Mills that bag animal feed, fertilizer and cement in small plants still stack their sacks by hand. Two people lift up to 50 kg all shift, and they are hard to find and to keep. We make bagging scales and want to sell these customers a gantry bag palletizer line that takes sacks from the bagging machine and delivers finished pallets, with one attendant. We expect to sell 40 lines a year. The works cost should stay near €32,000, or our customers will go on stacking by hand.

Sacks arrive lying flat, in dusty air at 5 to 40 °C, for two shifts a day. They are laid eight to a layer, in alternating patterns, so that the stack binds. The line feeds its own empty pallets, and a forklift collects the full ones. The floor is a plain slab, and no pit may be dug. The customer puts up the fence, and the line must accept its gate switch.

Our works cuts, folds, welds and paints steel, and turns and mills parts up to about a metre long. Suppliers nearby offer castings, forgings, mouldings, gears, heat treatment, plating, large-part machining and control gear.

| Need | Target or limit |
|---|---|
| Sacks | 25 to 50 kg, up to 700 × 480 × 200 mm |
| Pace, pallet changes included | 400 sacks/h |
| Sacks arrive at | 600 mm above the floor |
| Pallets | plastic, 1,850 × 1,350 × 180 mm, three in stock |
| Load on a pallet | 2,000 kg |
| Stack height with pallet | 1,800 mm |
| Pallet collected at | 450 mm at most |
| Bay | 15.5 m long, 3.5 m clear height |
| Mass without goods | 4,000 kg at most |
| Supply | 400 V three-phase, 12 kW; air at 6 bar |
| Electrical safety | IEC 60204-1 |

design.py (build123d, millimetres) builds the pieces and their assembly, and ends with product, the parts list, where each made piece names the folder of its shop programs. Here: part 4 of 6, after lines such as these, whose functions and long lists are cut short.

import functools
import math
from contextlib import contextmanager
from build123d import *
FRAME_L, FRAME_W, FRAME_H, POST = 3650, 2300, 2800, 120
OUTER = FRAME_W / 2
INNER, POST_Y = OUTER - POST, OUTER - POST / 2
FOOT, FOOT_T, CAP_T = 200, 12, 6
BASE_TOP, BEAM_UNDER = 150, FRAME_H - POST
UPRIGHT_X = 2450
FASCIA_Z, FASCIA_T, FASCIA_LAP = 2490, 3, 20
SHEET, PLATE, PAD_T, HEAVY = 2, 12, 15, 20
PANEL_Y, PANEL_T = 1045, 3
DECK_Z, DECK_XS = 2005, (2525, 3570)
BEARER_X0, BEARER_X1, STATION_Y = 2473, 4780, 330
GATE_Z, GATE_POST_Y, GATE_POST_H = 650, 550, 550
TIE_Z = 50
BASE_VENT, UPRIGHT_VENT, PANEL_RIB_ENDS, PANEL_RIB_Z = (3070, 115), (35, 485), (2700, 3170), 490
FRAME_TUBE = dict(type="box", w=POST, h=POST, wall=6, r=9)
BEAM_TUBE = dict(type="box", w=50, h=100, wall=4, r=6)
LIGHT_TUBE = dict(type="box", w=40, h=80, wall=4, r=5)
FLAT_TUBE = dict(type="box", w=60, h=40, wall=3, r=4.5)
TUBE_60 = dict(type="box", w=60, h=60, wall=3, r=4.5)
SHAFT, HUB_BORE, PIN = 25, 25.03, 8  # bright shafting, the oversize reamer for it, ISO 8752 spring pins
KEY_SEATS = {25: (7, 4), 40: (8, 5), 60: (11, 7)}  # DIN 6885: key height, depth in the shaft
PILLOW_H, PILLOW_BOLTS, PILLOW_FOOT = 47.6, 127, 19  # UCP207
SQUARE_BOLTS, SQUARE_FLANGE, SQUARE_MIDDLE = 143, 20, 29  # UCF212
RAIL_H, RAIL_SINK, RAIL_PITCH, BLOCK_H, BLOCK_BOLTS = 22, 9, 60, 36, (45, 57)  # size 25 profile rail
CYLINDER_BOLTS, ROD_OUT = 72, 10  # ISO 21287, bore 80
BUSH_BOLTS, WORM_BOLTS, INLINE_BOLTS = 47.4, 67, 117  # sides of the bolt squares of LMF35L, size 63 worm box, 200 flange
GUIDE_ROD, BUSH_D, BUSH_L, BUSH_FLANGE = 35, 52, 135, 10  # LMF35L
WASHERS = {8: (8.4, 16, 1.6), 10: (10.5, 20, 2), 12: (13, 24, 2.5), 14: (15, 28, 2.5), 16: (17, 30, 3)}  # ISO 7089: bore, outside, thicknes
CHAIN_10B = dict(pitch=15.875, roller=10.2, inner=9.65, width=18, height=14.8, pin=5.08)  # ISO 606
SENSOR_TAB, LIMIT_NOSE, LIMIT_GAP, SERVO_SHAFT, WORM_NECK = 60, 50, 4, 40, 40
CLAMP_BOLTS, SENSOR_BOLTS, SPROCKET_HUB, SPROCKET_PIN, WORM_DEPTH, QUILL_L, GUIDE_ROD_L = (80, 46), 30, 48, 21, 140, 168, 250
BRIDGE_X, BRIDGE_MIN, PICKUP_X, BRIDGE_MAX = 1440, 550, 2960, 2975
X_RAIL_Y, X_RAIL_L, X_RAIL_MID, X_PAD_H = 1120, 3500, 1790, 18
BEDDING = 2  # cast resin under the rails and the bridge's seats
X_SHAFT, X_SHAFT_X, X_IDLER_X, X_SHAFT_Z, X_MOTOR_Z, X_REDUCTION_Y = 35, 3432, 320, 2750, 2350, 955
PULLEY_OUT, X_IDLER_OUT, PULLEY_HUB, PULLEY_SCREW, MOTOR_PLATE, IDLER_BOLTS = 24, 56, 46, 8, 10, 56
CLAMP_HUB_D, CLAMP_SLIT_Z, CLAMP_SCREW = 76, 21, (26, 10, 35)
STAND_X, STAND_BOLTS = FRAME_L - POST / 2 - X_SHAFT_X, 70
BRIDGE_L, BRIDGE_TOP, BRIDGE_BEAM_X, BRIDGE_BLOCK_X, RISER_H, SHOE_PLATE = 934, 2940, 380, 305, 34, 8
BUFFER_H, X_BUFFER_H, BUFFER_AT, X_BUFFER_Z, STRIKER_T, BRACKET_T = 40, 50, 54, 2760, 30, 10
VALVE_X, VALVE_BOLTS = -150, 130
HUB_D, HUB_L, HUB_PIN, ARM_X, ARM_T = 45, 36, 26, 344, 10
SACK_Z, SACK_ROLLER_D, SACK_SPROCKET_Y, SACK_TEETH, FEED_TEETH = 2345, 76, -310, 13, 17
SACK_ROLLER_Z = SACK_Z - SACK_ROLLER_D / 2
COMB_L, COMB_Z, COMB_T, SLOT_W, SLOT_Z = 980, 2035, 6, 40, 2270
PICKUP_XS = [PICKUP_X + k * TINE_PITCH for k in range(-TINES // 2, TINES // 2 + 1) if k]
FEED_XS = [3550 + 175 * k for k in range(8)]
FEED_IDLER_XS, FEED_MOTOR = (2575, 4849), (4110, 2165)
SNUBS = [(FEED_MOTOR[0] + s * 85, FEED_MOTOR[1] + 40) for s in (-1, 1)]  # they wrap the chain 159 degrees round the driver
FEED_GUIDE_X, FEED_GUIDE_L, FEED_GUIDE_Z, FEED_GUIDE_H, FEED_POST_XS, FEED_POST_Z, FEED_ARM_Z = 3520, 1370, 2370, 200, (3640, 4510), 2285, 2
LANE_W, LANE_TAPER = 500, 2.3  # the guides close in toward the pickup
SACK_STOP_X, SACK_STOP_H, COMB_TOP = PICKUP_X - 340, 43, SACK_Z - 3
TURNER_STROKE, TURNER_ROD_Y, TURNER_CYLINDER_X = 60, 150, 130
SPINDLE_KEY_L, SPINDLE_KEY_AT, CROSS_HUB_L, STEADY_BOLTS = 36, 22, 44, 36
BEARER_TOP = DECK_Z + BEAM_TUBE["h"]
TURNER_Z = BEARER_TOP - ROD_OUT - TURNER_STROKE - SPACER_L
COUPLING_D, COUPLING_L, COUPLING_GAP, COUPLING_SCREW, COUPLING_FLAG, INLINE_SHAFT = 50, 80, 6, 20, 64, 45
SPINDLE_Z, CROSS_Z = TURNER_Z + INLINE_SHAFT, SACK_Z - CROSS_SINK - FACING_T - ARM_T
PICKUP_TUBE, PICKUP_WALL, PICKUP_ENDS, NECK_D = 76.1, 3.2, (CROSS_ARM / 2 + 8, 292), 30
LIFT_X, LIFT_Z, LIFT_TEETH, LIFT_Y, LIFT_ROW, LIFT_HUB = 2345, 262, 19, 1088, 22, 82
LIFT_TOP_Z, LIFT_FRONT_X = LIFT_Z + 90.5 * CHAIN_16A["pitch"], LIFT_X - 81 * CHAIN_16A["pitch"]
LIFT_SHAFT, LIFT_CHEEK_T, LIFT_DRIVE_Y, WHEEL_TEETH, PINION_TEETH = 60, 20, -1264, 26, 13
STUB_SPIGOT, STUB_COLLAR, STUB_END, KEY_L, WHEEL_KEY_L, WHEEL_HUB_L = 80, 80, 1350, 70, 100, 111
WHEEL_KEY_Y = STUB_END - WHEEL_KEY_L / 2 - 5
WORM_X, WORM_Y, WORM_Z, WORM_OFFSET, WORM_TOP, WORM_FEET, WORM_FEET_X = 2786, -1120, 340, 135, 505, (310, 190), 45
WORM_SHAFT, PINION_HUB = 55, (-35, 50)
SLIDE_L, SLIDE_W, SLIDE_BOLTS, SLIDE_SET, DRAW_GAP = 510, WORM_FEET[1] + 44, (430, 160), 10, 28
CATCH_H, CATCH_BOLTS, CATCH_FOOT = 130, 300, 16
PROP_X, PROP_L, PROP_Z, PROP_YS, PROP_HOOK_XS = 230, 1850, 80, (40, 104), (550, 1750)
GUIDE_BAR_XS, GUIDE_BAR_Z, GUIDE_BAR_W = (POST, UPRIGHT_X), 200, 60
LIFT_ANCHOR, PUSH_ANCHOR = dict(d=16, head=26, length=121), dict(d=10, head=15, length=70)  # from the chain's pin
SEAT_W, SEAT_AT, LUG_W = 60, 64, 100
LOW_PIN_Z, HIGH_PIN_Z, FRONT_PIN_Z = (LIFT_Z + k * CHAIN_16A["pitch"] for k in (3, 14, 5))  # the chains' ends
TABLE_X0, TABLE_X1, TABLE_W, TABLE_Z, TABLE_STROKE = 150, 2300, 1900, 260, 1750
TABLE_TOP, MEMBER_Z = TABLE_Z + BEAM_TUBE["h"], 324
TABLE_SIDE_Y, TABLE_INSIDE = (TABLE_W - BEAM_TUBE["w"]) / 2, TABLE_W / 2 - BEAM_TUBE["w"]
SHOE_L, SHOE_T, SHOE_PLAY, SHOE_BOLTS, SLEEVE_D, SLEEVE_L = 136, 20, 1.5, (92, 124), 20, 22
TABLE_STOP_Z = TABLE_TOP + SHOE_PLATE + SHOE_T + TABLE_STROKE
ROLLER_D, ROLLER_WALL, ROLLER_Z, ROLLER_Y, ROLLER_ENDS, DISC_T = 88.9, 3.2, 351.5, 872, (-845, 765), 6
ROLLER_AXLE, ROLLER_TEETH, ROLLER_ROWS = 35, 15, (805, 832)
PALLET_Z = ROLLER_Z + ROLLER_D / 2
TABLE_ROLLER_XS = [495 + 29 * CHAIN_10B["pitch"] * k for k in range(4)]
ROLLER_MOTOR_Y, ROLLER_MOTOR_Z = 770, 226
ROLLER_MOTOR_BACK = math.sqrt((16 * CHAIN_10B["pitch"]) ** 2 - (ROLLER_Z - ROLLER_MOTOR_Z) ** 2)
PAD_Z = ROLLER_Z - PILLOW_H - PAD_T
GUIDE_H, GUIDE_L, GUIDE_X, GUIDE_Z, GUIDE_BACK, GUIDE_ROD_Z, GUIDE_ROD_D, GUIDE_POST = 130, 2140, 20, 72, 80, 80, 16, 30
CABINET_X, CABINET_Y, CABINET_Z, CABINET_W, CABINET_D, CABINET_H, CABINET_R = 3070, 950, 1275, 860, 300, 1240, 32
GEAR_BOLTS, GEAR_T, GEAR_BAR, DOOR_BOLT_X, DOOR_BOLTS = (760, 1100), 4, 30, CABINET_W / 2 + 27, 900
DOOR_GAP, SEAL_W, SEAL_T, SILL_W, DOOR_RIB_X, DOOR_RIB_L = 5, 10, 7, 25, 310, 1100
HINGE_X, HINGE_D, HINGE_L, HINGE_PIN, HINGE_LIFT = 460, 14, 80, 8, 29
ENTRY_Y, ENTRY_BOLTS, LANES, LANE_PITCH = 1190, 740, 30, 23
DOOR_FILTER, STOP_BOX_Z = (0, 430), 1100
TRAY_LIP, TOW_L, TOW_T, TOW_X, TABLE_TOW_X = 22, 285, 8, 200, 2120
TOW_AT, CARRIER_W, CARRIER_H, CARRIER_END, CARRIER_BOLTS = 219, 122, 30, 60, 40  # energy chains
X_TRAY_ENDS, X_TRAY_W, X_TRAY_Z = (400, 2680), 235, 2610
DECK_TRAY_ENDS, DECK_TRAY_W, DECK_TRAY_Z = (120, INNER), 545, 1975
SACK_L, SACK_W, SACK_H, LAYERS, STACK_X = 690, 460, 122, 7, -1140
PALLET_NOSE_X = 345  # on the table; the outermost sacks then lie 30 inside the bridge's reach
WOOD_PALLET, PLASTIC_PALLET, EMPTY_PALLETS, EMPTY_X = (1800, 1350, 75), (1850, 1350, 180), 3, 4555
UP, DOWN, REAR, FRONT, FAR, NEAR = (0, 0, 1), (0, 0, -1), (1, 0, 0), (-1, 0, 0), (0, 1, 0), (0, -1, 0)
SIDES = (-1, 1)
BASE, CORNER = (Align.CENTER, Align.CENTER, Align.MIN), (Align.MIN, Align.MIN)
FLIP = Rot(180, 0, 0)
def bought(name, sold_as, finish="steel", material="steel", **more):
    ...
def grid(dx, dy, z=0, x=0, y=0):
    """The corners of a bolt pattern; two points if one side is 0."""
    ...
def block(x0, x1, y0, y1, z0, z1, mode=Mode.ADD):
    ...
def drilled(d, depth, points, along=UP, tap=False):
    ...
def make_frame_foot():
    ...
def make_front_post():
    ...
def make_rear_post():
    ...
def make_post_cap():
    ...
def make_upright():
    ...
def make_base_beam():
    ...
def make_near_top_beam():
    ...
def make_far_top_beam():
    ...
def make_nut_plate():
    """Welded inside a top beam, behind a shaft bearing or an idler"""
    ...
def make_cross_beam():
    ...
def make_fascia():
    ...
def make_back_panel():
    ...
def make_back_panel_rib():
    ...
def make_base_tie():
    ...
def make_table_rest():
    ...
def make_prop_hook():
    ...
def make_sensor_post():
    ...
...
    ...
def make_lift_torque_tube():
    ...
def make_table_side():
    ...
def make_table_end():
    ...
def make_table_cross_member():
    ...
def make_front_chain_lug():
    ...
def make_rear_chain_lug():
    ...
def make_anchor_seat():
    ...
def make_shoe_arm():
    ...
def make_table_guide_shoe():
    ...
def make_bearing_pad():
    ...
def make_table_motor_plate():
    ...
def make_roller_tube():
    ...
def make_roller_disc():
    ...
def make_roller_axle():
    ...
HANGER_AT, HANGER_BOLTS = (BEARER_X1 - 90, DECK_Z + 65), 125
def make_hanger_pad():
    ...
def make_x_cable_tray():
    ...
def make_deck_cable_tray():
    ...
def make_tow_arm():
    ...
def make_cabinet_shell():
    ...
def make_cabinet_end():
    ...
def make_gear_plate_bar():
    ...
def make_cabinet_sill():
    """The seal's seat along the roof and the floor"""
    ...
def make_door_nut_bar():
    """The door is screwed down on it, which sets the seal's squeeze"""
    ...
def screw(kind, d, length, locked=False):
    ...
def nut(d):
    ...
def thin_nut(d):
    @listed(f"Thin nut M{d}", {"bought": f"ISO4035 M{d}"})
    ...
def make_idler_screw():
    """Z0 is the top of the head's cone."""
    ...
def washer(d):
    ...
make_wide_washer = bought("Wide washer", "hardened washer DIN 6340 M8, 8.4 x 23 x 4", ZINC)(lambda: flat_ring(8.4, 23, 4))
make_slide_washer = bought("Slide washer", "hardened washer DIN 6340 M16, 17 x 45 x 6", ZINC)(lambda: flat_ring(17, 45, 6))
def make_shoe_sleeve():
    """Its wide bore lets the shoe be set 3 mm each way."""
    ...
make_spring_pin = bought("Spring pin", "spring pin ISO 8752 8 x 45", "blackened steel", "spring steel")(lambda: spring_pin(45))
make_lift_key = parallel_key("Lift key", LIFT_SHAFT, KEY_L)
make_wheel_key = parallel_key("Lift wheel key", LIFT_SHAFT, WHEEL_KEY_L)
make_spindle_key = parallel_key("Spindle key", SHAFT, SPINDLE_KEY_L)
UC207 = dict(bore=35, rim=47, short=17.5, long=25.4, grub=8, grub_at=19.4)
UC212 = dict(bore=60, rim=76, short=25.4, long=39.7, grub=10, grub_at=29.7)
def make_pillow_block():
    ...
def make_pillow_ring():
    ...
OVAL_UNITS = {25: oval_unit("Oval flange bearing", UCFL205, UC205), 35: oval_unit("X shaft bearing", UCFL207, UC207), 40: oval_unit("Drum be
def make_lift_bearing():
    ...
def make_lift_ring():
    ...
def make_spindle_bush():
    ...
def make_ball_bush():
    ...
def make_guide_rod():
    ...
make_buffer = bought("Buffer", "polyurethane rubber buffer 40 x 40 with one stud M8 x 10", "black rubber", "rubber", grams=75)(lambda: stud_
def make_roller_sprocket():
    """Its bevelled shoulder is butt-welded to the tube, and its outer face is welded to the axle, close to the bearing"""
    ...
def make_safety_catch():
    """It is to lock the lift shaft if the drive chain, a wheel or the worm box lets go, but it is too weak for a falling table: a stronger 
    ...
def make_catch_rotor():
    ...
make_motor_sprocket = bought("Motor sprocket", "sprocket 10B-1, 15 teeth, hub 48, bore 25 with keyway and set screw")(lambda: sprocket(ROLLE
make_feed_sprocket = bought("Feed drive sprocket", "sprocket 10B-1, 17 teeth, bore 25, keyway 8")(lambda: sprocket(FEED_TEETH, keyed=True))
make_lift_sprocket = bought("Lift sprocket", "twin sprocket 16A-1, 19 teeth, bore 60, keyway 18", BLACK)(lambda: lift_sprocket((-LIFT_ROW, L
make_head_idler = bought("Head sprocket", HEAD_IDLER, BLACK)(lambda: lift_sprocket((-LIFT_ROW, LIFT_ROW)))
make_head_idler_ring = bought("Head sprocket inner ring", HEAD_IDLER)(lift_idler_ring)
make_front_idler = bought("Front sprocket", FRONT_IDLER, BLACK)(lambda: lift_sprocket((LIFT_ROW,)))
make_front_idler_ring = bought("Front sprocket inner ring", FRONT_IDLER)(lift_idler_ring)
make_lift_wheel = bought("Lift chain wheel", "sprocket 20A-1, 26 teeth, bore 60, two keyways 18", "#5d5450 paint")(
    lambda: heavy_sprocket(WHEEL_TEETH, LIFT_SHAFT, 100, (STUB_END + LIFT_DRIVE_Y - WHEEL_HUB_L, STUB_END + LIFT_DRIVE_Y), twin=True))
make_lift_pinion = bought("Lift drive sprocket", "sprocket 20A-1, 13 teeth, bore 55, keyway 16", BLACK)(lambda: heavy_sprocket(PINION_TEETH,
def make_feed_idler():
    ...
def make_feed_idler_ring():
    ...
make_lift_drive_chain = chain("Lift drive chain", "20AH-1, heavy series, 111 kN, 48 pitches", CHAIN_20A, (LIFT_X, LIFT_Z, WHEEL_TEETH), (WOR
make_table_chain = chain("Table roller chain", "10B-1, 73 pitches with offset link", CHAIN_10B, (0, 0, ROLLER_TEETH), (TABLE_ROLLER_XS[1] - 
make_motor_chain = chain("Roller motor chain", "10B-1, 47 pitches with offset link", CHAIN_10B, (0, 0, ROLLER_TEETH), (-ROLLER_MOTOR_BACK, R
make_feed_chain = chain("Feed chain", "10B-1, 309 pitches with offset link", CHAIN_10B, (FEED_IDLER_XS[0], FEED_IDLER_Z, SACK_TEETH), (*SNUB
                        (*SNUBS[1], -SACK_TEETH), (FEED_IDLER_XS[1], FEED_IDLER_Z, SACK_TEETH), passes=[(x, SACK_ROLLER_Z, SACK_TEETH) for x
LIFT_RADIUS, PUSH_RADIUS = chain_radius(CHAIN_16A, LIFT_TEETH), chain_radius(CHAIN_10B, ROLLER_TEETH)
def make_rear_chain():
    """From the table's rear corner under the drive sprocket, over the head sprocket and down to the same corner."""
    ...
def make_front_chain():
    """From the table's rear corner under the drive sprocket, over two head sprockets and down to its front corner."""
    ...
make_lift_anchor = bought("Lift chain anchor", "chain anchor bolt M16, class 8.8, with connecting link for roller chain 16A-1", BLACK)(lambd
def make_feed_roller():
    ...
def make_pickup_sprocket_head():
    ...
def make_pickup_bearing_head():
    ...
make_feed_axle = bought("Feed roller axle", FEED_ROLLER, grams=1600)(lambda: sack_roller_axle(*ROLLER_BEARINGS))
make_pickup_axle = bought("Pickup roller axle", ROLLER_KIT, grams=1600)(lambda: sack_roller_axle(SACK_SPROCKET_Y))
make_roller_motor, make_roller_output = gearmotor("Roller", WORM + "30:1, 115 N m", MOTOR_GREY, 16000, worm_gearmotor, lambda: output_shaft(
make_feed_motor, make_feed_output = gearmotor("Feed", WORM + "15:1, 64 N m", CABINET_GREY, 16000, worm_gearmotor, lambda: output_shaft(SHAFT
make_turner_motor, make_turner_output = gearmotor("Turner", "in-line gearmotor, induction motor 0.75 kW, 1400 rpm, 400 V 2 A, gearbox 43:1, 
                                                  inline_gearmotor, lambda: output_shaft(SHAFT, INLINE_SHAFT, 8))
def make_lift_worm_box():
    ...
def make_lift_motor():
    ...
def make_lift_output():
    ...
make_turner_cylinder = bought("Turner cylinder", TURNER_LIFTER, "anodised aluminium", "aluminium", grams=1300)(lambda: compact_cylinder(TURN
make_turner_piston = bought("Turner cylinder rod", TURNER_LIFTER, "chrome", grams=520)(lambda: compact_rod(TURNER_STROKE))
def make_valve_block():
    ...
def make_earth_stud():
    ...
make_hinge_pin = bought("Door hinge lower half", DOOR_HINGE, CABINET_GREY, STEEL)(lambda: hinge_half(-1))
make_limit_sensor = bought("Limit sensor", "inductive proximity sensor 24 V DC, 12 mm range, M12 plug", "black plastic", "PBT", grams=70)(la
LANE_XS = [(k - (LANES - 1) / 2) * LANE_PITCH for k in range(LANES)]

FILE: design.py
@bought("Cable entry strip", "cable entry strip with 30 grommets and strain relief", "black plastic", "PA6", grams=400)
def make_cable_entry():
    with BuildPart() as strip:
        Box(ENTRY_BOLTS + 20, 50, 8, align=BASE)
        drilled(18.5, 8, [(x, 0, 0) for x in LANE_XS])
        drilled(6, 8, grid(ENTRY_BOLTS, 0))
    return strip.part


def carrier_bracket():
    with BuildPart() as bracket:
        Box(CARRIER_END, CARRIER_W, CARRIER_H, align=BASE)
        with Locations((0, 0, 3)):
            Box(CARRIER_END, 75, CARRIER_H, align=BASE, mode=Mode.SUBTRACT)
        drilled(6.6, 3, grid(0, CARRIER_BOLTS))
    return bracket.part


make_x_carrier = bought("X energy chain", "energy chain 25 x 75, bend radius 125, 2100 long, with its fixed end bracket", "black plastic", "PA6-GF30")(carrier_bracket)
make_y_carrier = bought("Y energy chain", "energy chain 25 x 75, bend radius 75, 950 long, with its fixed end bracket", "black plastic", "PA6-GF30")(carrier_bracket)
make_carrier_end = bought("Energy chain tow bracket", "moving end bracket with strain relief for energy chain 25 x 75", "black plastic", "PA6-GF30", grams=90)(carrier_bracket)


# ======== What the line works on
def pallet(length, width, height, deck):
    with BuildPart() as part:
        block(-length / 2, length / 2, -width / 2, width / 2, height - deck, height)
        with GridLocations(0, (width - 200) / 2, 1, 3):
            Box(length, 200, deck, align=BASE)
        with GridLocations((length - 260) / 2, (width - 200) / 2, 3, 3):
            Box(260, 200, height, align=BASE)
    return part.part


make_wood_pallet = bought("Loaded pallet", "wooden pallet 1800 x 1350", "#4a2314 paint", "pine", grams=42000, prop=True)(lambda: pallet(*WOOD_PALLET, 22))
make_empty_pallet = bought("Empty pallet", "plastic pallet 1850 x 1350", "#2c282c plastic", "HDPE", grams=38000, prop=True)(lambda: pallet(*PLASTIC_PALLET, 55))


@bought("Sack layer", "eight filled sacks of 25 kg", "#e6e4ee plastic", "PP", grams=200000, prop=True)
def make_sack_layer():
    with BuildPart() as sack:
        for plane, half, mode in ((Plane.XZ, SACK_L / 2, Mode.ADD), (Plane.YZ, SACK_W / 2, Mode.INTERSECT)):
            with BuildSketch(plane) as section:
                nose = [(half - 150, 0), (half - 1, 0.26 * SACK_H), (half - 1, 0.74 * SACK_H), (half - 150, SACK_H)]
                Polygon(*nose, *[(-x, z) for x, z in reversed(nose)], align=None)
                fillet(section.vertices().filter_by(lambda v: abs(v.X) > half - 2), 32)
                fillet(section.vertices().filter_by(lambda v: abs(v.X) < half - 149), 400)
            extrude(amount=SACK_L, both=True, mode=mode)
    with BuildPart() as layer:
        with Locations((-SACK_W / 2, 0)):
            with GridLocations(SACK_L, SACK_W, 2, 3):
                add(sack.part)
        with Locations(*[Pos(SACK_L, s * SACK_L / 2) * Rot(0, 0, 90) for s in SIDES]):
            add(sack.part)
    return layer.part


# ======== Putting it together: each call places copies and adds their step to the order of assembly
COPIES, BODIES, STEPS = {}, {"frame": []}, [[]]
JOINS, JOINTS, STOPS, LOOPS, COUPLES, DRIVES, CABLES, FEET = [], [], [], [], [], [], [], []
ACROSS = Rot(0, 0, 90)


def at(point, z=UP, x=None):
    return Plane(point, x_dir=x, z_dir=z).location


def facing(side, x, y, z):
    """Z toward that side of the line, Y up."""
    return at((x, y, z), (0, side, 0), (-side, 0, 0))


def upright(x, y0, y1, z):
    """For a plate that is drawn as seen from the near side and lies between y0 and y1."""
    return facing(-1, x, max(y0, y1), z)


def crosswise(x, y, z):
    """For a plate across the line; its thickness runs from x toward the rear."""
    return at((x, y, z), REAR, FAR)


def axis_of(place, local=UP):
    return tuple(round(v, 6) for v in (place * Pos(local)).position - place.position)


def moves(place, *local):
    return tuple(axis_of(place, move) for move in local)


def enter(maker, place, body):
    name = f"{maker.name}-{sum(m is maker for m, _ in COPIES.values()) + 1}"
    COPIES[name] = (maker, place)
    BODIES.setdefault(body, []).append(name)
    return name


def coming(way, travel):
    """A straight way in, or a list of moves from the place outward."""
    return {"path": way} if isinstance(way[0], tuple) else {"from": way, "travel": travel}


def fit(maker, places, way=None, body="frame", travel=300, weld=()):
    """Copies come from way, or else along their own Z; each is welded to those of weld that it touches."""
    places = places if isinstance(places, list) else [places]
    names = [enter(maker, place, body) for place in places]
    ways = [way or axis_of(place) for place in places]
    for one in dict.fromkeys(ways):
        STEPS[-1].append({"put": [n for n, w in zip(names, ways) if w == one], **coming(one, travel)})
    JOINS.extend([a, b, "weld"] for a in names for b in weld if touch(a, b))
    return names


def fit_unit(place, *parts, way=None, travel=300):
    """The (maker, body) parts of one bought unit."""
    names = [enter(maker, place, body) for maker, body in parts]
    STEPS[-1].append({"put": names, **coming(way or axis_of(place), travel)})
    return names


def wind(maker, place, body="frame"):
    name = enter(maker, place, body)
    STEPS[-1].append({"put": [name], "in_place": "wound"})
    return name


@contextmanager
def aside(name, way=UP, travel=500):
    STEPS.append([])
    yield
    steps = STEPS.pop()
    STEPS[-1] += [{"group": name, "steps": steps}, {"put": [f"@{name}"], **coming(way, travel)}]


@functools.cache
def extent(name):
    maker, place = COPIES[name]
    return (place * maker()).bounding_box()


def touch(a, b):
    return all(lo <= hi + 0.25 for p, q in ((a, b), (b, a)) for lo, hi in zip(extent(p).min, extent(q).max))


def bolt(place, d, length, points, body="frame", kind="Cap", way=None, washers=False):
    if washers:
        fit(washer(d), [place * Pos(p) for p in points], way, body, 10)
        place = place * Pos(0, 0, WASHERS[d][2])
    return fit(screw(kind, d, length), [place * Pos(p) for p in points], way, body, length + 2)


def through_bolt(place, d, length, points, grip, body="frame", washers=False, way=None, under_head=False, kind="Cap"):
    """Screws whose heads bear on place, with lock nuts grip further down."""
    bolt(place, d, length, points, body, kind, washers=under_head)
    backs = [place * Pos(p) * Pos(0, 0, -grip) * FLIP for p in points]
    if washers:
        fit(washer(d), backs, body=body, travel=length - grip + 2)
    fit(nut(d), [back * Pos(0, 0, WASHERS[d][2] if washers else 0) for back in backs], way, body, length - grip + 2)


def set_screw(place, d, bore, z, body, length=12):
    fit(screw("Set", d, length), place * at((0, bore / 2 + length, z), FAR), body=body, travel=length + 10)


def pin(place, z, hub, shaft, body):
    name, = fit(make_spring_pin, place * at((0, 0, z), FAR), body=body, travel=56)
    JOINS.extend([[name, hub, "press"], [name, shaft, "press"]])


def key(maker, d, place, z, body, sides=(1,)):
    fit(maker, [place * at((s * (d / 2 - KEY_SEATS[d][1]), 0, z), (s, 0, 0), UP) for s in sides], body=body, travel=10)


def end_plate(place, body):
    fit(make_shaft_end_plate, place, body=body, travel=20)
    bolt(place, 16, 35, [(0, 0, SHOE_PLATE)], body)


def clamp_hub(place, hub, shaft, body):
    fit(screw("Cap", 10, 30), place * at(CLAMP_SCREW, FAR), body=body, travel=55)
    JOINS.append([hub, shaft, "clamp"])


def glue(maker, place, ground, body="frame", way=None, travel=20):
    name, = fit(maker, place, way, body, travel)
    JOINS.append([name, ground, "glue"])
    return name


def pour(maker, place, body):
    STEPS[-1].append({"put": [enter(maker, place, body)], "in_place": "poured"})


def anchor_bolt(maker, size, place, seat_at, seat_t, body):
    """place lies on the chain's pin; a nut on each side of the seat sets the chain's length."""
    d, back = size["d"], seat_at + seat_t
    with aside(f"anchor {len(COPIES)}", axis_of(place, DOWN), size["length"] - seat_at + 2):
        name, = fit(maker, place, body=body)
        fit(thin_nut(d), place * Pos(0, 0, seat_at - d / 2), body=body)
    fit(washer(d), place * Pos(0, 0, back), body=body, travel=size["length"] - back + 1)
    fit(nut(d), place * Pos(0, 0, back + WASHERS[d][2]), body=body, travel=size["length"] - back)
    return name


def carrier_end(maker, place, body, tray=False):
    """An energy chain's end bracket, on a tow arm or through the floor of a tray."""
    fit(maker, place, body=body, travel=30)
    if tray:
        through_bolt(place, 6, 16, grid(0, CARRIER_BOLTS, 3), 3 + SHEET, body, kind="Button")
    else:
        bolt(place, 6, 10, grid(0, CARRIER_BOLTS, 3), body, "Button")


def hinge(name, place, on="frame", axis=FAR, **more):
    JOINTS.append({"name": name, "type": "hinge", "on": on, "moves": name, "at": tuple(place.position), "axis": axis, **more})


def slide(name, on, point, axis, span, low, high, **more):
    JOINTS.append({"name": name, "type": "slide", "on": on, "moves": name, "at": tuple(point), "axis": axis, "range": span, **more})
    STOPS.extend({"joint": name, "at": end, "between": pair} for end, pair in zip(span, (low, high)))


def couple(follows, drive, wheels, by, **more):
    COUPLES.append({"follows": follows, "drive": drive, "between": wheels, "belt": by, **more})


def drive(joint, by, rated, peak, speed, **more):
    DRIVES.append({"joint": joint, "by": by, "rated": rated, "peak": peak, "speed": speed, **more})


def oval_bearing(size, place, length, turning, wall=0, fixed="frame", travel=140, nuts_way=None):
    """Its screws go into tapped holes, or through a wall into nuts."""
    fit_unit(place, *zip(OVAL_UNITS[size["bore"]], (fixed, turning)), travel=travel)
    points = grid(size["bolts"], 0, size["flange"])
    if wall:
        through_bolt(place, 14, length, points, size["flange"] + wall, fixed, way=nuts_way, under_head=True)
    else:
        bolt(place, 14, length, points, fixed, washers=True)


def lock_bearing(size, place, turning):
    set_screw(place, size["grub"], size["bore"], size["grub_z"], turning, size["grub"])


def worm_drive(place, wall, case, shaft, fixed, turning):
    unit = fit_unit(place, (case, fixed), (shaft, turning), way=axis_of(place, DOWN), travel=170)
    bolt(place, 8, 20, grid(WORM_BOLTS, WORM_BOLTS, wall), fixed)
    return unit


def buffer_seat(point, looks, root, depth):
    """A buffer's bracket: the buffer's free face is at point, depth from the bracket's back, and the bracket's welded edge lies toward root."""
    return at(Vector(point) - Vector(looks) * depth, looks, Vector(looks).cross(Vector(root)))


def buffers(maker, seats, thickness, body="frame"):
    return fit(maker, [seat * Pos(0, 0, thickness) for seat in seats], body=body, travel=15)


def sensors(maker, seats, body="frame", way=None):
    for seat in seats:
        fit(maker, seat * Pos(0, 0, CAP_T), way, body, 20)
        bolt(seat, 4, 10, grid(SENSOR_BOLTS, 0, CAP_T + 6), body, way=way)


STRIKER_X, STRIKER_Y = LIGHT_TUBE["w"] / 2 - BRIDGE_BEAM_X, INNER - BUFFER_AT
X_BUFFERS = [buffer_seat((x + STRIKER_X, s * STRIKER_Y, X_BUFFER_Z), way, (0, s, 0), X_BUFFER_H + HEAVY) for s in SIDES for x, way in ((BRIDGE_MIN, REAR), (BRIDGE_MAX + STRIKER_T, FRONT))]
TABLE_STOPS = [at((POST + BUFFER_AT, s * (INNER - PLATE / 2), TABLE_STOP_Z + BUFFER_H + HEAVY * (s < 0)), (0, 0, s), REAR) for s in SIDES]
LUG_BACK = LIFT_RADIUS + SEAT_W / 2 + PLATE
LIMIT_REACH, LIMIT_Y = CAP_T + LIMIT_NOSE + LIMIT_GAP, INNER - PLATE - SENSOR_TAB / 2
SENSOR_SEATS = {
    "layer": at((75, INNER - 25, TABLE_STOP_Z + BUFFER_H + HEAVY + SENSOR_TAB / 2), (1, -1, 0), UP),  # looks across the stack's top layer
    "pickup": facing(-1, PICKUP_XS[2], PANEL_Y, SACK_Z + 30), "pallet": facing(-1, UPRIGHT_X + 75, INNER, 410),
    "pallet nose": facing(-1, PALLET_NOSE_X, POST_Y + 10, PALLET_Z),  # stops the pallet under the pattern
    "table slow": at((DECK_XS[0], 880, DECK_Z + SENSOR_TAB / 2), FRONT, NEAR),  # sees the table's end beam near the top
    "table top": crosswise(LIFT_FRONT_X - LUG_BACK - LIMIT_REACH, LIMIT_Y, TABLE_STOP_Z - 60),  # these two see the front chain lug
    "table bottom": crosswise(LIFT_FRONT_X - LUG_BACK - LIMIT_REACH, LIMIT_Y, TABLE_Z - 25),
    "bridge home": at((BRIDGE_MAX + BRIDGE_BEAM_X - 40, POST_Y - 25, FRAME_H), UP, NEAR),  # these two see the bridge's beams
    "bridge end": at((BRIDGE_MIN - BRIDGE_BEAM_X + 40, POST_Y - 25, FRAME_H), UP, FAR)}
AIR_SEAT = at((FRAME_L - POST / 2, -500, BEAM_UNDER), DOWN, FRONT)
TURNER_DECK = Pos(PICKUP_X, 0, BEARER_TOP)
TURNER_HOME = facing(-1, PICKUP_X, SHAFT / 2 + 28 + LIMIT_REACH, TURNER_Z + PLATE + SENSOR_TAB / 2)  # sees the head of the coupling's upper screw
STOP_BOXES = [crosswise(FRAME_L, 12 - POST_Y, STOP_BOX_Z), at((0, POST_Y, STOP_BOX_Z), FRONT, NEAR)]  # by the lift drive and at the outfeed
WORM_BED = Pos(WORM_X + WORM_FEET_X, WORM_Y, BASE_TOP)


def weld_frame():
    corners = [(POST / 2, -POST_Y, 0), (POST / 2, POST_Y, -90), (FRAME_L - POST / 2, -POST_Y, 90), (FRAME_L - POST / 2, POST_Y, 180)]
    low, high = BASE_TOP - POST / 2, FRAME_H - POST / 2
    feet = fit(make_frame_foot, [Pos(x, y) * Rot(0, 0, turn) for x, y, turn in corners])
    FEET.extend(feet)
    posts = fit(make_front_post, [Pos(POST / 2, -POST_Y), Pos(POST / 2, POST_Y) * ACROSS], weld=feet)
    posts += fit(make_rear_post, [Pos(x, y) for x, y, _ in corners[2:]], weld=feet)
    caps = fit(make_post_cap, [Pos(x, y, FRAME_H - CAP_T) for x, y, _ in corners], weld=posts)
    base = fit(make_base_beam, [Pos(0, s * POST_Y, low) for s in SIDES], travel=FRAME_H, weld=posts)
    ends = fit(make_cross_beam, [Pos(x, 0, z) * ACROSS for x in (POST / 2, FRAME_L - POST / 2) for z in (low, high)], FRONT, weld=posts)
    uprights = fit(make_upright, [Pos(UPRIGHT_X + POST / 2, s * POST_Y) for s in SIDES], weld=base)
    top = []
    for s, maker in zip(SIDES, (make_near_top_beam, make_far_top_beam)):
        with aside(maker.name.lower()):
            top += fit(maker, Pos(0, s * POST_Y, high), weld=posts + uprights)
            for x, way in ((X_IDLER_X, FRONT), (X_SHAFT_X, REAR)):
                fit(make_nut_plate, facing(-s, x, s * (OUTER - FRAME_TUBE["wall"]), X_SHAFT_Z), way, weld=top)
            if s > 0:
                fit(make_nut_plate, facing(s, X_SHAFT_X, INNER + FRAME_TUBE["wall"], X_SHAFT_Z), REAR, weld=top)
    deck = fit(make_deck_beam, [Pos(x, 0, DECK_Z - BEAM_TUBE["h"] / 2) * ACROSS for x in DECK_XS], REAR, travel=1300, weld=posts + uprights)
    fit(make_x_rail_pad, [Pos(X_RAIL_MID, s * X_RAIL_Y, FRAME_H + X_PAD_H / 2) for s in SIDES], weld=top + caps)
    ties = fit(make_base_tie, [Pos(x, 0, TIE_Z) * ACROSS for x in TABLE_ROLLER_XS[1:]], weld=base)
    rests = fit(make_table_rest, [Pos(x, s * TABLE_SIDE_Y) for x in TABLE_ROLLER_XS[1:] for s in SIDES], weld=ties)
    for maker, out in ((make_tapped_sprocket_cheek, 1), (make_sprocket_cheek, -1)):
        fit(maker, [facing(s * out, x, s * (LIFT_Y + out * LIFT_HUB / 2), LIFT_TOP_Z) for x in (LIFT_FRONT_X, LIFT_X) for s in SIDES], DOWN, weld=top)
    for s, maker in zip(SIDES, (make_lift_bearing_plate, make_catch_bearing_plate)):
        fascia = fit(make_fascia, upright(0, s * OUTER, s * (OUTER + FASCIA_T), FASCIA_Z), (0, s, 0), weld=posts + uprights + top)
        plate = fit(maker, upright(LIFT_X, s * OUTER, s * (OUTER + LIFT_CHEEK_T), LIFT_Z), (0, s, 0), weld=base + uprights)
    fit(make_catch_stand, [Pos(LIFT_X + s * CATCH_BOLTS / 2, OUTER + LIFT_CHEEK_T, LIFT_Z - CATCH_H - 30) * ACROSS for s in SIDES], FAR, weld=plate)
    fit(make_prop_hook, [crosswise(x, OUTER, PROP_Z) for x in PROP_HOOK_XS], FAR, weld=base)
    bed = fit(make_worm_box_bed, WORM_BED, weld=base)
    fit(make_draw_lug, WORM_BED * Pos(SLIDE_L / 2 + DRAW_GAP, 0, LIFT_CHEEK_T + 12.5), weld=bed)
    fit(make_stop_box_pad, STOP_BOXES, weld=posts)
    stalk = fit(make_sensor_post, Pos(PALLET_NOSE_X, POST_Y + 7), weld=base)
    bars = [fit(make_table_guide_bar, Pos(x, s * (INNER - PLATE / 2)), (0, -s, 0), weld=posts + uprights)[0] for x in GUIDE_BAR_XS for s in SIDES]
    stops = fit(make_table_stop, TABLE_STOPS, REAR, weld=bars + posts)
    fit(make_bridge_stop_bracket, X_BUFFERS, UP, weld=top)
    fit(make_x_servo_stand, facing(1, X_SHAFT_X + STAND_X, 0, X_MOTOR_Z), NEAR, weld=posts)
    gate = fit(make_gate_bar, Pos(FRAME_L - POST / 2, 0, GATE_Z) * ACROSS, REAR, weld=posts)
    fit(make_gate_post, [Pos(FRAME_L - POST / 2, s * GATE_POST_Y, GATE_Z + TUBE_60["h"] / 2) for s in SIDES], weld=gate)
    panel = fit(make_back_panel, upright(0, PANEL_Y, PANEL_Y + PANEL_T, 0), FAR, weld=posts + uprights + top)
    fit(make_sensor_tab, [*SENSOR_SEATS.values(), AIR_SEAT], travel=100, weld=uprights + top + ends + bars + stops + deck + panel + stalk)
    fit(make_back_panel_rib, at((0, PANEL_Y, PANEL_RIB_Z), REAR, UP), NEAR, weld=panel)
    weld_cabinet(panel)
    fit(make_x_cable_tray, crosswise(X_TRAY_ENDS[0], OUTER + FASCIA_T, X_TRAY_Z), FAR, weld=fascia)
    fit(make_deck_cable_tray, facing(1, DECK_XS[1] - BEAM_TUBE["w"] / 2, DECK_TRAY_ENDS[0], DECK_TRAY_Z), UP, weld=deck)
    weld_station(deck)
    return rests


def weld_station(deck):
    bearers = fit(make_deck_bearer, [Pos(0, s * (STATION_Y - BEAM_TUBE["w"] / 2), DECK_Z + BEAM_TUBE["h"] / 2) for s in SIDES], weld=deck)
    fit(make_turner_deck_plate, TURNER_DECK, weld=bearers)
    combs = []
    for s in SIDES:
        side, out = upright(0, s * STATION_Y, s * (STATION_Y + COMB_T), 0), (0, s, 0)
        plates = fit(make_comb_plate, side, out, weld=bearers) + fit(make_feed_side_plate, side, out, weld=bearers)
        combs.append(plates[0])
        fit(make_hanger_pad, facing(s, HANGER_AT[0], s * STATION_Y, HANGER_AT[1]), weld=bearers)
        fit(make_feed_guide_post, [Pos(x, s * (STATION_Y + COMB_T + GUIDE_POST / 2), FEED_ARM_Z) for x in FEED_POST_XS], out, weld=plates)
        if s < 0:
            fit(make_chain_support_bar, Pos(0, 15 - STATION_Y, (SACK_ROLLER_Z + FEED_IDLER_Z - CHAIN_10B["height"]) / 2 - 4), FAR, weld=plates)
    fit(make_station_end_panel, crosswise(BEARER_X0 - PANEL_T, 0, COMB_Z), FRONT, weld=bearers)
    fit(make_sack_stop, crosswise(SACK_STOP_X - BRACKET_T, 0, SACK_Z), UP, weld=combs)


GEAR = facing(1, CABINET_X, CABINET_Y + SHEET + GEAR_BAR, CABINET_Z)
DOOR = facing(1, CABINET_X, CABINET_Y + CABINET_D, CABINET_Z)
DOOR_HINGES = [DOOR * at(p, FAR) for p in grid(0, DOOR_BOLTS, HINGE_D / 2, HINGE_X)]
EARTH_STUDS = [DOOR * at((380, -CABINET_H / 2, -150), FAR, FRONT), DOOR * at((250, -300, DOOR_GAP), DOWN, NEAR)]  # on the floor and on the front


def weld_cabinet(panel):
    floor = Pos(CABINET_X, CABINET_Y, CABINET_Z - CABINET_H / 2)
    with aside("cabinet", FAR):
        shell = fit(make_cabinet_shell, floor)
        fit(make_gear_plate_bar, [facing(1, CABINET_X, CABINET_Y + SHEET + GEAR_BAR / 2, CABINET_Z + s * GEAR_BOLTS[1] / 2) for s in SIDES], weld=shell)
        roof = fit(make_cabinet_end, floor * Pos(0, 0, CABINET_H), weld=shell)
        bottom = fit(make_cabinet_end, floor * Pos(0, 0, -SHEET), DOWN, weld=shell)
        fit(make_hinge_pin, DOOR_HINGES, FAR, weld=shell)
        fit(make_earth_stud, EARTH_STUDS[0], FAR, weld=bottom)
        fit(make_cabinet_sill, [DOOR * Pos(p) for p in grid(0, CABINET_H - SILL_W, -PANEL_T / 2)], weld=roof + bottom)
        fit(make_door_nut_bar, DOOR * Pos(-DOOR_BOLT_X, 0, DOOR_GAP / 2) * ACROSS, weld=shell)
    JOINS.append([shell[0], panel[0], "weld"])


def roller_bed(bed, on, xs, make_loop):
    """Pallet rollers in pillow blocks, linked by chain loops to the last one, which the gearmotor drives."""
    motor = f"{bed} rollers"
    flange = facing(1, xs[-1] - ROLLER_MOTOR_BACK, ROLLER_MOTOR_Y, ROLLER_MOTOR_Z)
    hub = flange * Pos(0, 0, ROLLER_ROWS[1] - ROLLER_MOTOR_Y) * FLIP
    wheels = fit(make_motor_sprocket, hub, ((150, 0, 0), (0, -200, 0), (0, 0, 500)), motor)
    drive(motor, worm_drive(flange, MOTOR_PLATE, make_roller_motor, make_roller_output, on, motor), 115, 200, 280)
    hinge(motor, flange, on)
    set_screw(hub, 8, SHAFT, SPROCKET_PIN, motor)
    names = [motor]
    for k, x in enumerate(reversed(xs)):
        body, centre = f"{bed} roller {k + 1}", facing(1, x, 0, ROLLER_Z)
        with aside(body):
            axle = fit(make_roller_axle, centre, body=body)
            disc = fit(make_roller_disc, centre * Pos(0, 0, ROLLER_ENDS[0] + 3), NEAR, body, weld=axle)
            tube = fit(make_roller_tube, centre, body=body, travel=1800, weld=disc)
            wheels += fit(make_roller_sprocket, facing(-1, x, ROLLER_ROWS[0], ROLLER_Z), FAR, body, weld=axle + tube)
            for s in SIDES:
                fit_unit(facing(s, x, s * ROLLER_Y, ROLLER_Z), (make_pillow_block, on), (make_pillow_ring, body))
                set_screw(facing(s, x, s * ROLLER_Y, ROLLER_Z), 8, ROLLER_AXLE, UC207["grub_at"], body, 8)
        hinge(body, centre, on)
        names.append(body)
    bolt(Pos(0, 0, ROLLER_Z - PILLOW_H + PILLOW_FOOT), 12, 35, [p for x in xs for p in grid(PILLOW_BOLTS, 2 * ROLLER_Y, x=x)], on, washers=True)
    loops = [wind(make_motor_chain, facing(-1, xs[-1], ROLLER_ROWS[1], ROLLER_Z), on)]
    loops += [wind(make_loop, facing(-1, x, ROLLER_ROWS[k % 2], ROLLER_Z), on) for k, x in enumerate(reversed(xs[:-1]))]
    for k, loop in enumerate(loops):
        couple(names[k + 1], names[k], [wheels[k + 1], wheels[k]], loop)


TABLE_CORNERS = [(x, s, way) for x, way in zip(GUIDE_BAR_XS, (1, -1)) for s in SIDES]


def from_the_side(shift):
    return (0, 0, 900), (shift, 0, 0), (0, -FRAME_L, 0)


def build_table():
    body, middle = "table", TABLE_Z + BEAM_TUBE["h"] / 2
    front, rear = ([at((x - LUG_BACK + PLATE * (s < 0), s * LIFT_Y, 0), (s, 0, 0), (0, s, 0)) for s in SIDES] for x in (LIFT_FRONT_X, LIFT_X))
    sides = fit(make_table_side, [Pos(0, s * TABLE_SIDE_Y, middle) for s in SIDES], body=body)
    fit(make_table_end, [Pos(x, 0, middle) * ACROSS for x in (TABLE_X0 + 30, TABLE_X1 - 30)], body=body, weld=sides)
    members = fit(make_table_cross_member, [Pos((a + b) / 2, 0, MEMBER_Z + FLAT_TUBE["h"] / 2) * ACROSS for a, b in zip(TABLE_ROLLER_XS, TABLE_ROLLER_XS[1:])], body=body, weld=sides)
    fit(make_bearing_pad, [Pos(x, s * ROLLER_Y, PAD_Z) for x in TABLE_ROLLER_XS for s in SIDES], body=body, weld=sides)
    fit(make_table_motor_plate, facing(1, TABLE_ROLLER_XS[-1] - ROLLER_MOTOR_BACK, ROLLER_MOTOR_Y, ROLLER_MOTOR_Z), NEAR, body, weld=members)
    lugs = fit(make_front_chain_lug, front, UP, body, weld=sides) + fit(make_rear_chain_lug, rear, UP, body, weld=sides)
    fit(make_shoe_arm, [at((x, s * (INNER - PLATE / 2), TABLE_TOP + SHOE_PLATE * (s != way)), (0, 0, s * way), (way, 0, 0)) for x, s, way in TABLE_CORNERS], UP, body, weld=sides + lugs)
    fit(make_tow_arm, Pos(TABLE_TOW_X, TABLE_SIDE_Y, TABLE_TOP), body=body, weld=sides)
    # The table hangs on the first two, which level it; the last take up the slack under the drive sprockets.
    ends, anchors = ((LIFT_X, HIGH_PIN_Z, -1, [-LIFT_ROW]), (LIFT_FRONT_X, FRONT_PIN_Z, -1, [LIFT_ROW]), (LIFT_X, LOW_PIN_Z, 1, [-LIFT_ROW, LIFT_ROW])), []
    fit(make_anchor_seat, [Pos(x - LIFT_RADIUS, s * LIFT_Y, z + way * (SEAT_AT + HEAVY / 2)) * ACROSS for x, z, way, _ in ends for s in SIDES], REAR, body, 100, weld=lugs)
    for x, z, way, rows in ends:
        for y in [s * (LIFT_Y + row) for s in SIDES for row in rows]:
            anchors.append(anchor_bolt(make_lift_anchor, LIFT_ANCHOR, at((x - LIFT_RADIUS, y, z), (0, 0, way), REAR), SEAT_AT, HEAVY, body))
    roller_bed("table", body, TABLE_ROLLER_XS, make_table_chain)
    return sides, anchors

def build_lift(rests):
    body, centre, sprockets = "lift shaft", facing(1, LIFT_X, 0, LIFT_Z), {}
    with aside(body, from_the_side(-400)):
        tube = fit(make_lift_torque_tube, centre, body=body)
        fit(make_lift_drive_stub, [facing(s, LIFT_X, 0, LIFT_Z) for s in SIDES], body=body, weld=tube)
        for s in SIDES:
            hub = facing(s, LIFT_X, s * LIFT_Y, LIFT_Z)
            key(make_lift_key, LIFT_SHAFT, hub, 0, body)
            sprockets[s], = fit(make_lift_sprocket, hub, body=body)
            set_screw(hub, 8, LIFT_SHAFT - 0.02, 0, body)
    hinge(body, centre)
    for s in SIDES:
        seat = facing(s, LIFT_X, s * (OUTER + LIFT_CHEEK_T), LIFT_Z)
        fit_unit(seat, (make_lift_bearing, "frame"), (make_lift_ring, body))
        bolt(seat, 16, 40, grid(SQUARE_BOLTS, SQUARE_BOLTS, SQUARE_FLANGE))
        set_screw(seat, 10, LIFT_SHAFT - 0.02, SQUARE_MIDDLE + UC212["grub_at"], body, 10)
        key(make_wheel_key, LIFT_SHAFT, facing(s, LIFT_X, 0, LIFT_Z), WHEEL_KEY_Y, body, SIDES)
    wheel, = fit(make_lift_wheel, facing(-1, LIFT_X, LIFT_DRIVE_Y, LIFT_Z), body=body)
    set_screw(facing(-1, LIFT_X, LIFT_DRIVE_Y, LIFT_Z), 8, LIFT_SHAFT - 0.02, 35, body)
    fit_unit(facing(1, LIFT_X, WHEEL_KEY_Y, LIFT_Z), (make_safety_catch, "frame"), (make_catch_rotor, body))
    bolt(Pos(LIFT_X, WHEEL_KEY_Y, LIFT_Z - CATCH_H), 16, 45, grid(CATCH_BOLTS, 0, CATCH_FOOT), washers=True)
    for s in SIDES:
        end_plate(facing(s, LIFT_X, s * STUB_END, LIFT_Z), body)
    bed = WORM_BED * Pos(0, 0, LIFT_CHEEK_T)
    fit(make_worm_box_slide, bed)
    fit(make_slide_washer, [bed * Pos(p) for p in grid(*SLIDE_BOLTS, HEAVY, SLIDE_SET)])
    bolt(bed, 16, 45, grid(*SLIDE_BOLTS, HEAVY + 6, SLIDE_SET))
    fit(screw("Cap", 10, 60, True), bed * crosswise(SLIDE_L / 2 + DRAW_GAP + HEAVY, 0, HEAVY / 2), travel=62)  # it draws the chain tight before the slide is clamped
    box, _, output = fit_unit(facing(-1, WORM_X, WORM_Y, WORM_Z), (make_lift_worm_box, "frame"), (make_lift_motor, "frame"), (make_lift_output, "lift motor"))
    for s in SIDES:
        bolt(bed, 16, 45, grid(WORM_FEET[0], 0, HEAVY + 25, y=s * WORM_FEET[1] / 2), way=((0, 0, 47), (0, s * 300, 0), (0, 0, FRAME_H)), washers=True)
    hub = facing(-1, WORM_X, LIFT_DRIVE_Y, WORM_Z)
    pinion, = fit(make_lift_pinion, hub, body="lift motor")
    set_screw(hub, 8, WORM_SHAFT - 0.02, 35, "lift motor")
    end_plate(hub * Pos(0, 0, PINION_HUB[1]), "lift motor")
    hinge("lift motor", hub)
    couple("lift motor", body, [pinion, wheel], wind(make_lift_drive_chain, facing(-1, 0, LIFT_DRIVE_Y, 0)))
    idlers = []
    for s, side in zip(SIDES, ("near", "far")):
        for name, x, makers in (("head", LIFT_X, (make_head_idler, make_head_idler_ring)), ("upper", LIFT_FRONT_X, (make_front_idler, make_front_idler_ring))):
            idler, place = f"{side} {name} sprocket", facing(s, x, s * LIFT_Y, LIFT_TOP_Z)
            copy, _ = fit_unit(place, (makers[0], idler), (makers[1], "frame"), way=DOWN)
            fit(make_idler_screw, place * FLIP * Pos(0, 0, LIFT_HUB / 2 + PLATE), ((0, -s * 600, 0), (0, 0, -FRAME_H / 2), (-FRAME_L, 0, 0)))
            hinge(idler, place)
            idlers.append((idler, copy, s, name == "head"))
    sensors(make_limit_sensor, [SENSOR_SEATS["table top"], SENSOR_SEATS["table bottom"]], way=((60, 0, 0), (0, -500, 0), (-FRAME_L, 0, 0)))
    with aside("table", from_the_side(6)):
        sides, anchors = build_table()
    shoes = []
    for x, s, way in TABLE_CORNERS:
        seat = at((x, s * (INNER - PLATE / 2), TABLE_TOP + SHOE_PLATE), UP, (way, 0, 0))
        shoes += fit(make_table_guide_shoe, seat, ((way * 40, 0, 0), (0, -s * 200, 0), (0, 0, 600)), "table")
        fit(make_shoe_sleeve, [seat * Pos(u, 0) for u in SHOE_BOLTS], body="table")
        fit(make_wide_washer, [seat * Pos(u, 0, SLEEVE_L) for u in SHOE_BOLTS], body="table")
        bolt(seat, 8, 35, [(u, 0, SLEEVE_L + 4) for u in SHOE_BOLTS], "table", way=((0, 0, 60), (0, -s * 200, 0), (0, 0, 600)))
    chains = {(s, rear): wind(make_rear_chain if rear else make_front_chain, facing(-1, 0, s * (LIFT_Y - LIFT_ROW if rear else LIFT_Y + LIFT_ROW), 0)) for s in SIDES for rear in (True, False)}
    for idler, copy, s, rear in idlers:
        couple(idler, body, [copy, sprockets[s]], chains[s, rear])
    slide("table", "frame", (POST, -INNER, TABLE_TOP), UP, (0, TABLE_STROKE), [sides[0], rests[0]], [shoes[0], buffers(make_buffer, [TABLE_STOPS[0] * Pos(0, 0, HEAVY), TABLE_STOPS[1] * FLIP], 0)[0]])
    couple(body, "table", [sprockets[1], anchors[-1]], chains[1, False], ratio=math.degrees(1 / LIFT_RADIUS))
    drive("table", [box, output], 24600, 37000, 116, brake=True)


def lifter(deck, cylinder_x, rod_y, case, piston, fixed, moving):
    """A compact cylinder, two ball bushes and a valve block on a plate; the rod points down."""
    top = deck * Pos(0, 0, PLATE)
    unit = fit_unit(top * Pos(cylinder_x, 0) * FLIP, (case, fixed), (piston, moving), way=UP, travel=120)
    bolt(deck * FLIP, 10, 25, grid(CYLINDER_BOLTS, CYLINDER_BOLTS, x=cylinder_x), fixed)
    fit(make_ball_bush, [top * Pos(0, s * rod_y) for s in SIDES], body=fixed, travel=120)
    bolt(top, 6, 20, [p for s in SIDES for p in grid(BUSH_BOLTS, BUSH_BOLTS, BUSH_FLANGE, y=s * rod_y)], fixed)
    fit(make_valve_block, top * Pos(VALVE_X, 0) * ACROSS, body=fixed, travel=50)
    bolt(top, 5, 16, grid(0, VALVE_BOLTS, 6, VALVE_X), fixed)
    return unit


def guide_rods(under, rod_y, body):
    fit(make_guide_rod, [under * Pos(0, s * rod_y, PLATE) for s in SIDES], body=body)
    bolt(under * FLIP, 12, 30, grid(0, 2 * rod_y), body)


def hang_on_rod(under, body, way=None):
    fit(make_spacer_tube, under * Pos(0, 0, PLATE), ((100, 0, 0), (0, -700, 0), *way) if way else REAR, body, 60)
    fit(screw("Cap", 12, 160, True), under * FLIP, way, body, 162)


def build_turner():
    lift, spin = "turner lift", "turner"
    unit = lifter(TURNER_DECK, TURNER_CYLINDER_X, TURNER_ROD_Y, make_turner_cylinder, make_turner_piston, "frame", lift)
    axis, under, coupling, top = (Pos(PICKUP_X, 0, z) for z in (0, TURNER_Z, TURNER_Z + COUPLING_GAP, CROSS_Z))
    with aside("turner", DOWN):
        fit(make_turner_spindle, axis, body=spin)
        key(make_spindle_key, SHAFT, axis, SPINDLE_Z + SPINDLE_KEY_AT, spin)
        fit(make_sleeve_coupling, coupling, DOWN, spin, 60)
        motor = fit_unit(under, (make_turner_motor, lift), (make_turner_output, spin), way=DOWN)
        set_screw(coupling, 8, SHAFT - 0.02, COUPLING_SCREW, spin)
        bolt(coupling * at((0, SHAFT / 2 + 20, COUPLING_FLAG), FAR), 8, 20, [(0, 0, 0)], spin)
        with aside("turner plate"):
            fit(make_sensor_tab, TURNER_HOME, UP, lift, weld=fit(make_turner_lift_plate, under, body=lift))
            sensors(make_limit_sensor, [TURNER_HOME], lift)
        bolt(under * FLIP, 10, 30, grid(INLINE_BOLTS, INLINE_BOLTS, 17), lift)
        guide_rods(under, TURNER_ROD_Y, lift)
    hang_on_rod(under * Pos(TURNER_CYLINDER_X, 0), lift)
    fit(make_spindle_bush, TURNER_DECK * Pos(0, 0, PLATE))
    bolt(TURNER_DECK, 5, 16, grid(STEADY_BOLTS, STEADY_BOLTS, PLATE + 8))
    key(make_spindle_key, SHAFT, axis, CROSS_Z - SPINDLE_KEY_AT, spin)
    build_feed()
    with aside("turning cross", travel=100):
        cross, = fit(make_turning_cross, top, UP, spin, weld=fit(make_cross_hub, top * FLIP, body=spin))
        glue(make_cross_facing, top * Pos(0, 0, ARM_T), cross, spin)
    fit(screw("Button", 8, 25, True), top * Pos(0, 0, ARM_T), body=spin, travel=32)
    slide(lift, "frame", (PICKUP_X, TURNER_ROD_Y, BEARER_TOP), UP, (0, TURNER_STROKE), unit, unit)
    hinge(spin, under, lift, UP, range=(0, 270), after={lift: TURNER_STROKE})
    drive(lift, unit, 2000, 2800, 200)
    drive(spin, motor, 190, 300, 190, brake=True)


def guide_rail(maker, place, length, posts, side, back=GUIDE_BACK, taper=0):
    """A side guide along X on arms that are clamped in posts; place lies on its lower edge, in line with the posts. It starts back inside them, and opens by taper."""
    slope = math.tan(math.radians(taper))
    with aside(f"{maker.name.lower()} {sum(m is maker for m, _ in COPIES.values()) + 1}", (0, -side, 0), 280):
        rail = fit(maker, place * Pos(0, -side * back) * Rot(0, 0, side * taper) * at((length * (side < 0), 0, 0), (side, 0, 0), (0, side, 0)))
        shifts = [GUIDE_BACK - back + slope * (post.position.X - place.position.X + GUIDE_ROD_D / 2) for post in posts]
        fit(make_guide_arm, [post * facing(side, 0, side * shift, 0) for post, shift in zip(posts, shifts)], weld=rail)
    fit(screw("Cap", 8, 20), [post * Pos(0, 0, GUIDE_ROD_D / 2 + 20) for post in posts], travel=22)


def pickup_roller(body, x):
    place, under_stop = facing(1, x, 0, SACK_ROLLER_Z), abs(x - SACK_STOP_X) < SACK_ROLLER_D / 2
    with aside(body, ((32, 0, 0), (0, 0, 150)) if under_stop else UP, 150):
        neck = fit(make_pickup_roller_neck, place, body=body)
        discs = fit(make_pickup_roller_disc, [facing(s, x, s * (PICKUP_ENDS[0] + 3), SACK_ROLLER_Z) for s in SIDES], body=body, weld=neck)
        tubes = fit(make_pickup_roller, [facing(s, x, 0, SACK_ROLLER_Z) for s in SIDES], body=body, weld=discs)
        heads = fit_unit(place, (make_pickup_sprocket_head, body), (make_pickup_axle, "frame"), way=NEAR, travel=700)[:1]
        heads += fit(make_pickup_bearing_head, place, body=body)
    JOINS.extend([head, tube, "press"] for head, tube in zip(heads, tubes))
    return heads[0]


def build_feed():
    body = "feed rollers"
    flange = facing(1, FEED_MOTOR[0], -STATION_Y - COMB_T, FEED_MOTOR[1])
    drive(body, worm_drive(flange, COMB_T, make_feed_motor, make_feed_output, "frame", body), 64, 110, 560)
    hinge(body, flange)
    hub = facing(1, FEED_MOTOR[0], SACK_SPROCKET_Y, FEED_MOTOR[1])
    driver, = fit(make_feed_sprocket, hub, body=body, travel=60)
    set_screw(hub, 8, SHAFT - 0.02, SPROCKET_PIN, body)
    wheels = []
    for k, (x, z) in enumerate([(x, FEED_IDLER_Z) for x in FEED_IDLER_XS] + SNUBS):
        name, place = f"feed idler {k + 1}", facing(1, x, SACK_SPROCKET_Y, z)
        wheels.append((name, fit_unit(place, (make_feed_idler, name), (make_feed_idler_ring, "frame"), travel=60)[0], (x, z) in SNUBS))
        bolt(facing(-1, x, -STATION_Y - COMB_T, z), 10, 25, [(0, 0, 0)], kind="Button")
        hinge(name, place)
    for kind, xs in (("pickup", PICKUP_XS), ("feed", FEED_XS)):
        for k, x in enumerate(xs):
            name, place = f"{kind} roller {k + 1}", facing(1, x, 0, SACK_ROLLER_Z)
            roller = pickup_roller(name, x) if kind == "pickup" else fit_unit(place, (make_feed_roller, name), (make_feed_axle, "frame"), way=UP, travel=150)[0]
            hinge(name, place)
            if x > FEED_IDLER_XS[0]:  # the roller beyond the sack's nose idles
                wheels.append((name, roller, True))
    loop = wind(make_feed_chain, facing(-1, 0, SACK_SPROCKET_Y, 0))
    for name, wheel, outside in wheels:
        couple(name, body, [wheel, driver], loop, crossed=outside)
    covered = PICKUP_XS[2:]
    fit(make_sprocket_cover, [crosswise(x - 33, -STATION_Y - COMB_T, SACK_ROLLER_Z) for x in covered], UP, travel=80)
    for s in SIDES:
        seats = [facing(s, x, s * (STATION_Y + COMB_T + SHEET * (s < 0 and x in covered)), SACK_ROLLER_Z) for x in PICKUP_XS + FEED_XS]
        fit(screw("Button", 10, 25), seats, ((0, s * 150, 0), (FRAME_L, 0, 0)))
        y = STATION_Y + COMB_T + GUIDE_POST / 2
        guide_rail(make_feed_guide, Pos(FEED_GUIDE_X, s * y, FEED_GUIDE_Z), FEED_GUIDE_L, [Pos(x, s * y, FEED_ARM_Z) for x in FEED_POST_XS], s, y - LANE_W / 2, LANE_TAPER)


def servo_drive(flange, makers, pulley_maker, fixed, turning, d, bolts):
    reducer, _, output = fit_unit(flange, *zip(makers, (fixed, fixed, turning)), way=axis_of(flange, DOWN), travel=90)
    bolt(flange, d, 20, grid(bolts, bolts, MOTOR_PLATE), fixed, "Button")
    hub = flange * Pos(0, 0, MOTOR_PLATE + PULLEY_OUT) * FLIP
    wheel, = fit(pulley_maker, hub, axis_of(flange), turning, 62)
    set_screw(hub, 8, 20 - 0.02, PULLEY_SCREW, turning, 20)
    return [reducer, output], wheel


def lay_rail(maker, make_bedding, place, length, make_block, offsets, fixed, moving):
    """The rail comes with its blocks on, which are pushed aside for the screws under them."""
    pour(make_bedding, place * Pos(0, 0, -BEDDING), fixed)
    fit(maker, place, body=fixed, travel=200)
    blocks = [enter(make_block, place * Pos(x, 0), moving) for x in offsets]
    STEPS[-1][-1]["put"] += blocks
    holes = rail_holes(length, RAIL_H - RAIL_SINK)
    covered = [p for p in holes if any(abs(p[0] - x) < 47.5 for x in offsets)]
    bolt(place, 6, 25, [p for p in holes if p not in covered], fixed)
    bolt(place, 6, 25, covered, fixed)
    STEPS[-1][-1]["aside"] = {name: axis_of(place, (95, 0, 0)) for name in blocks}
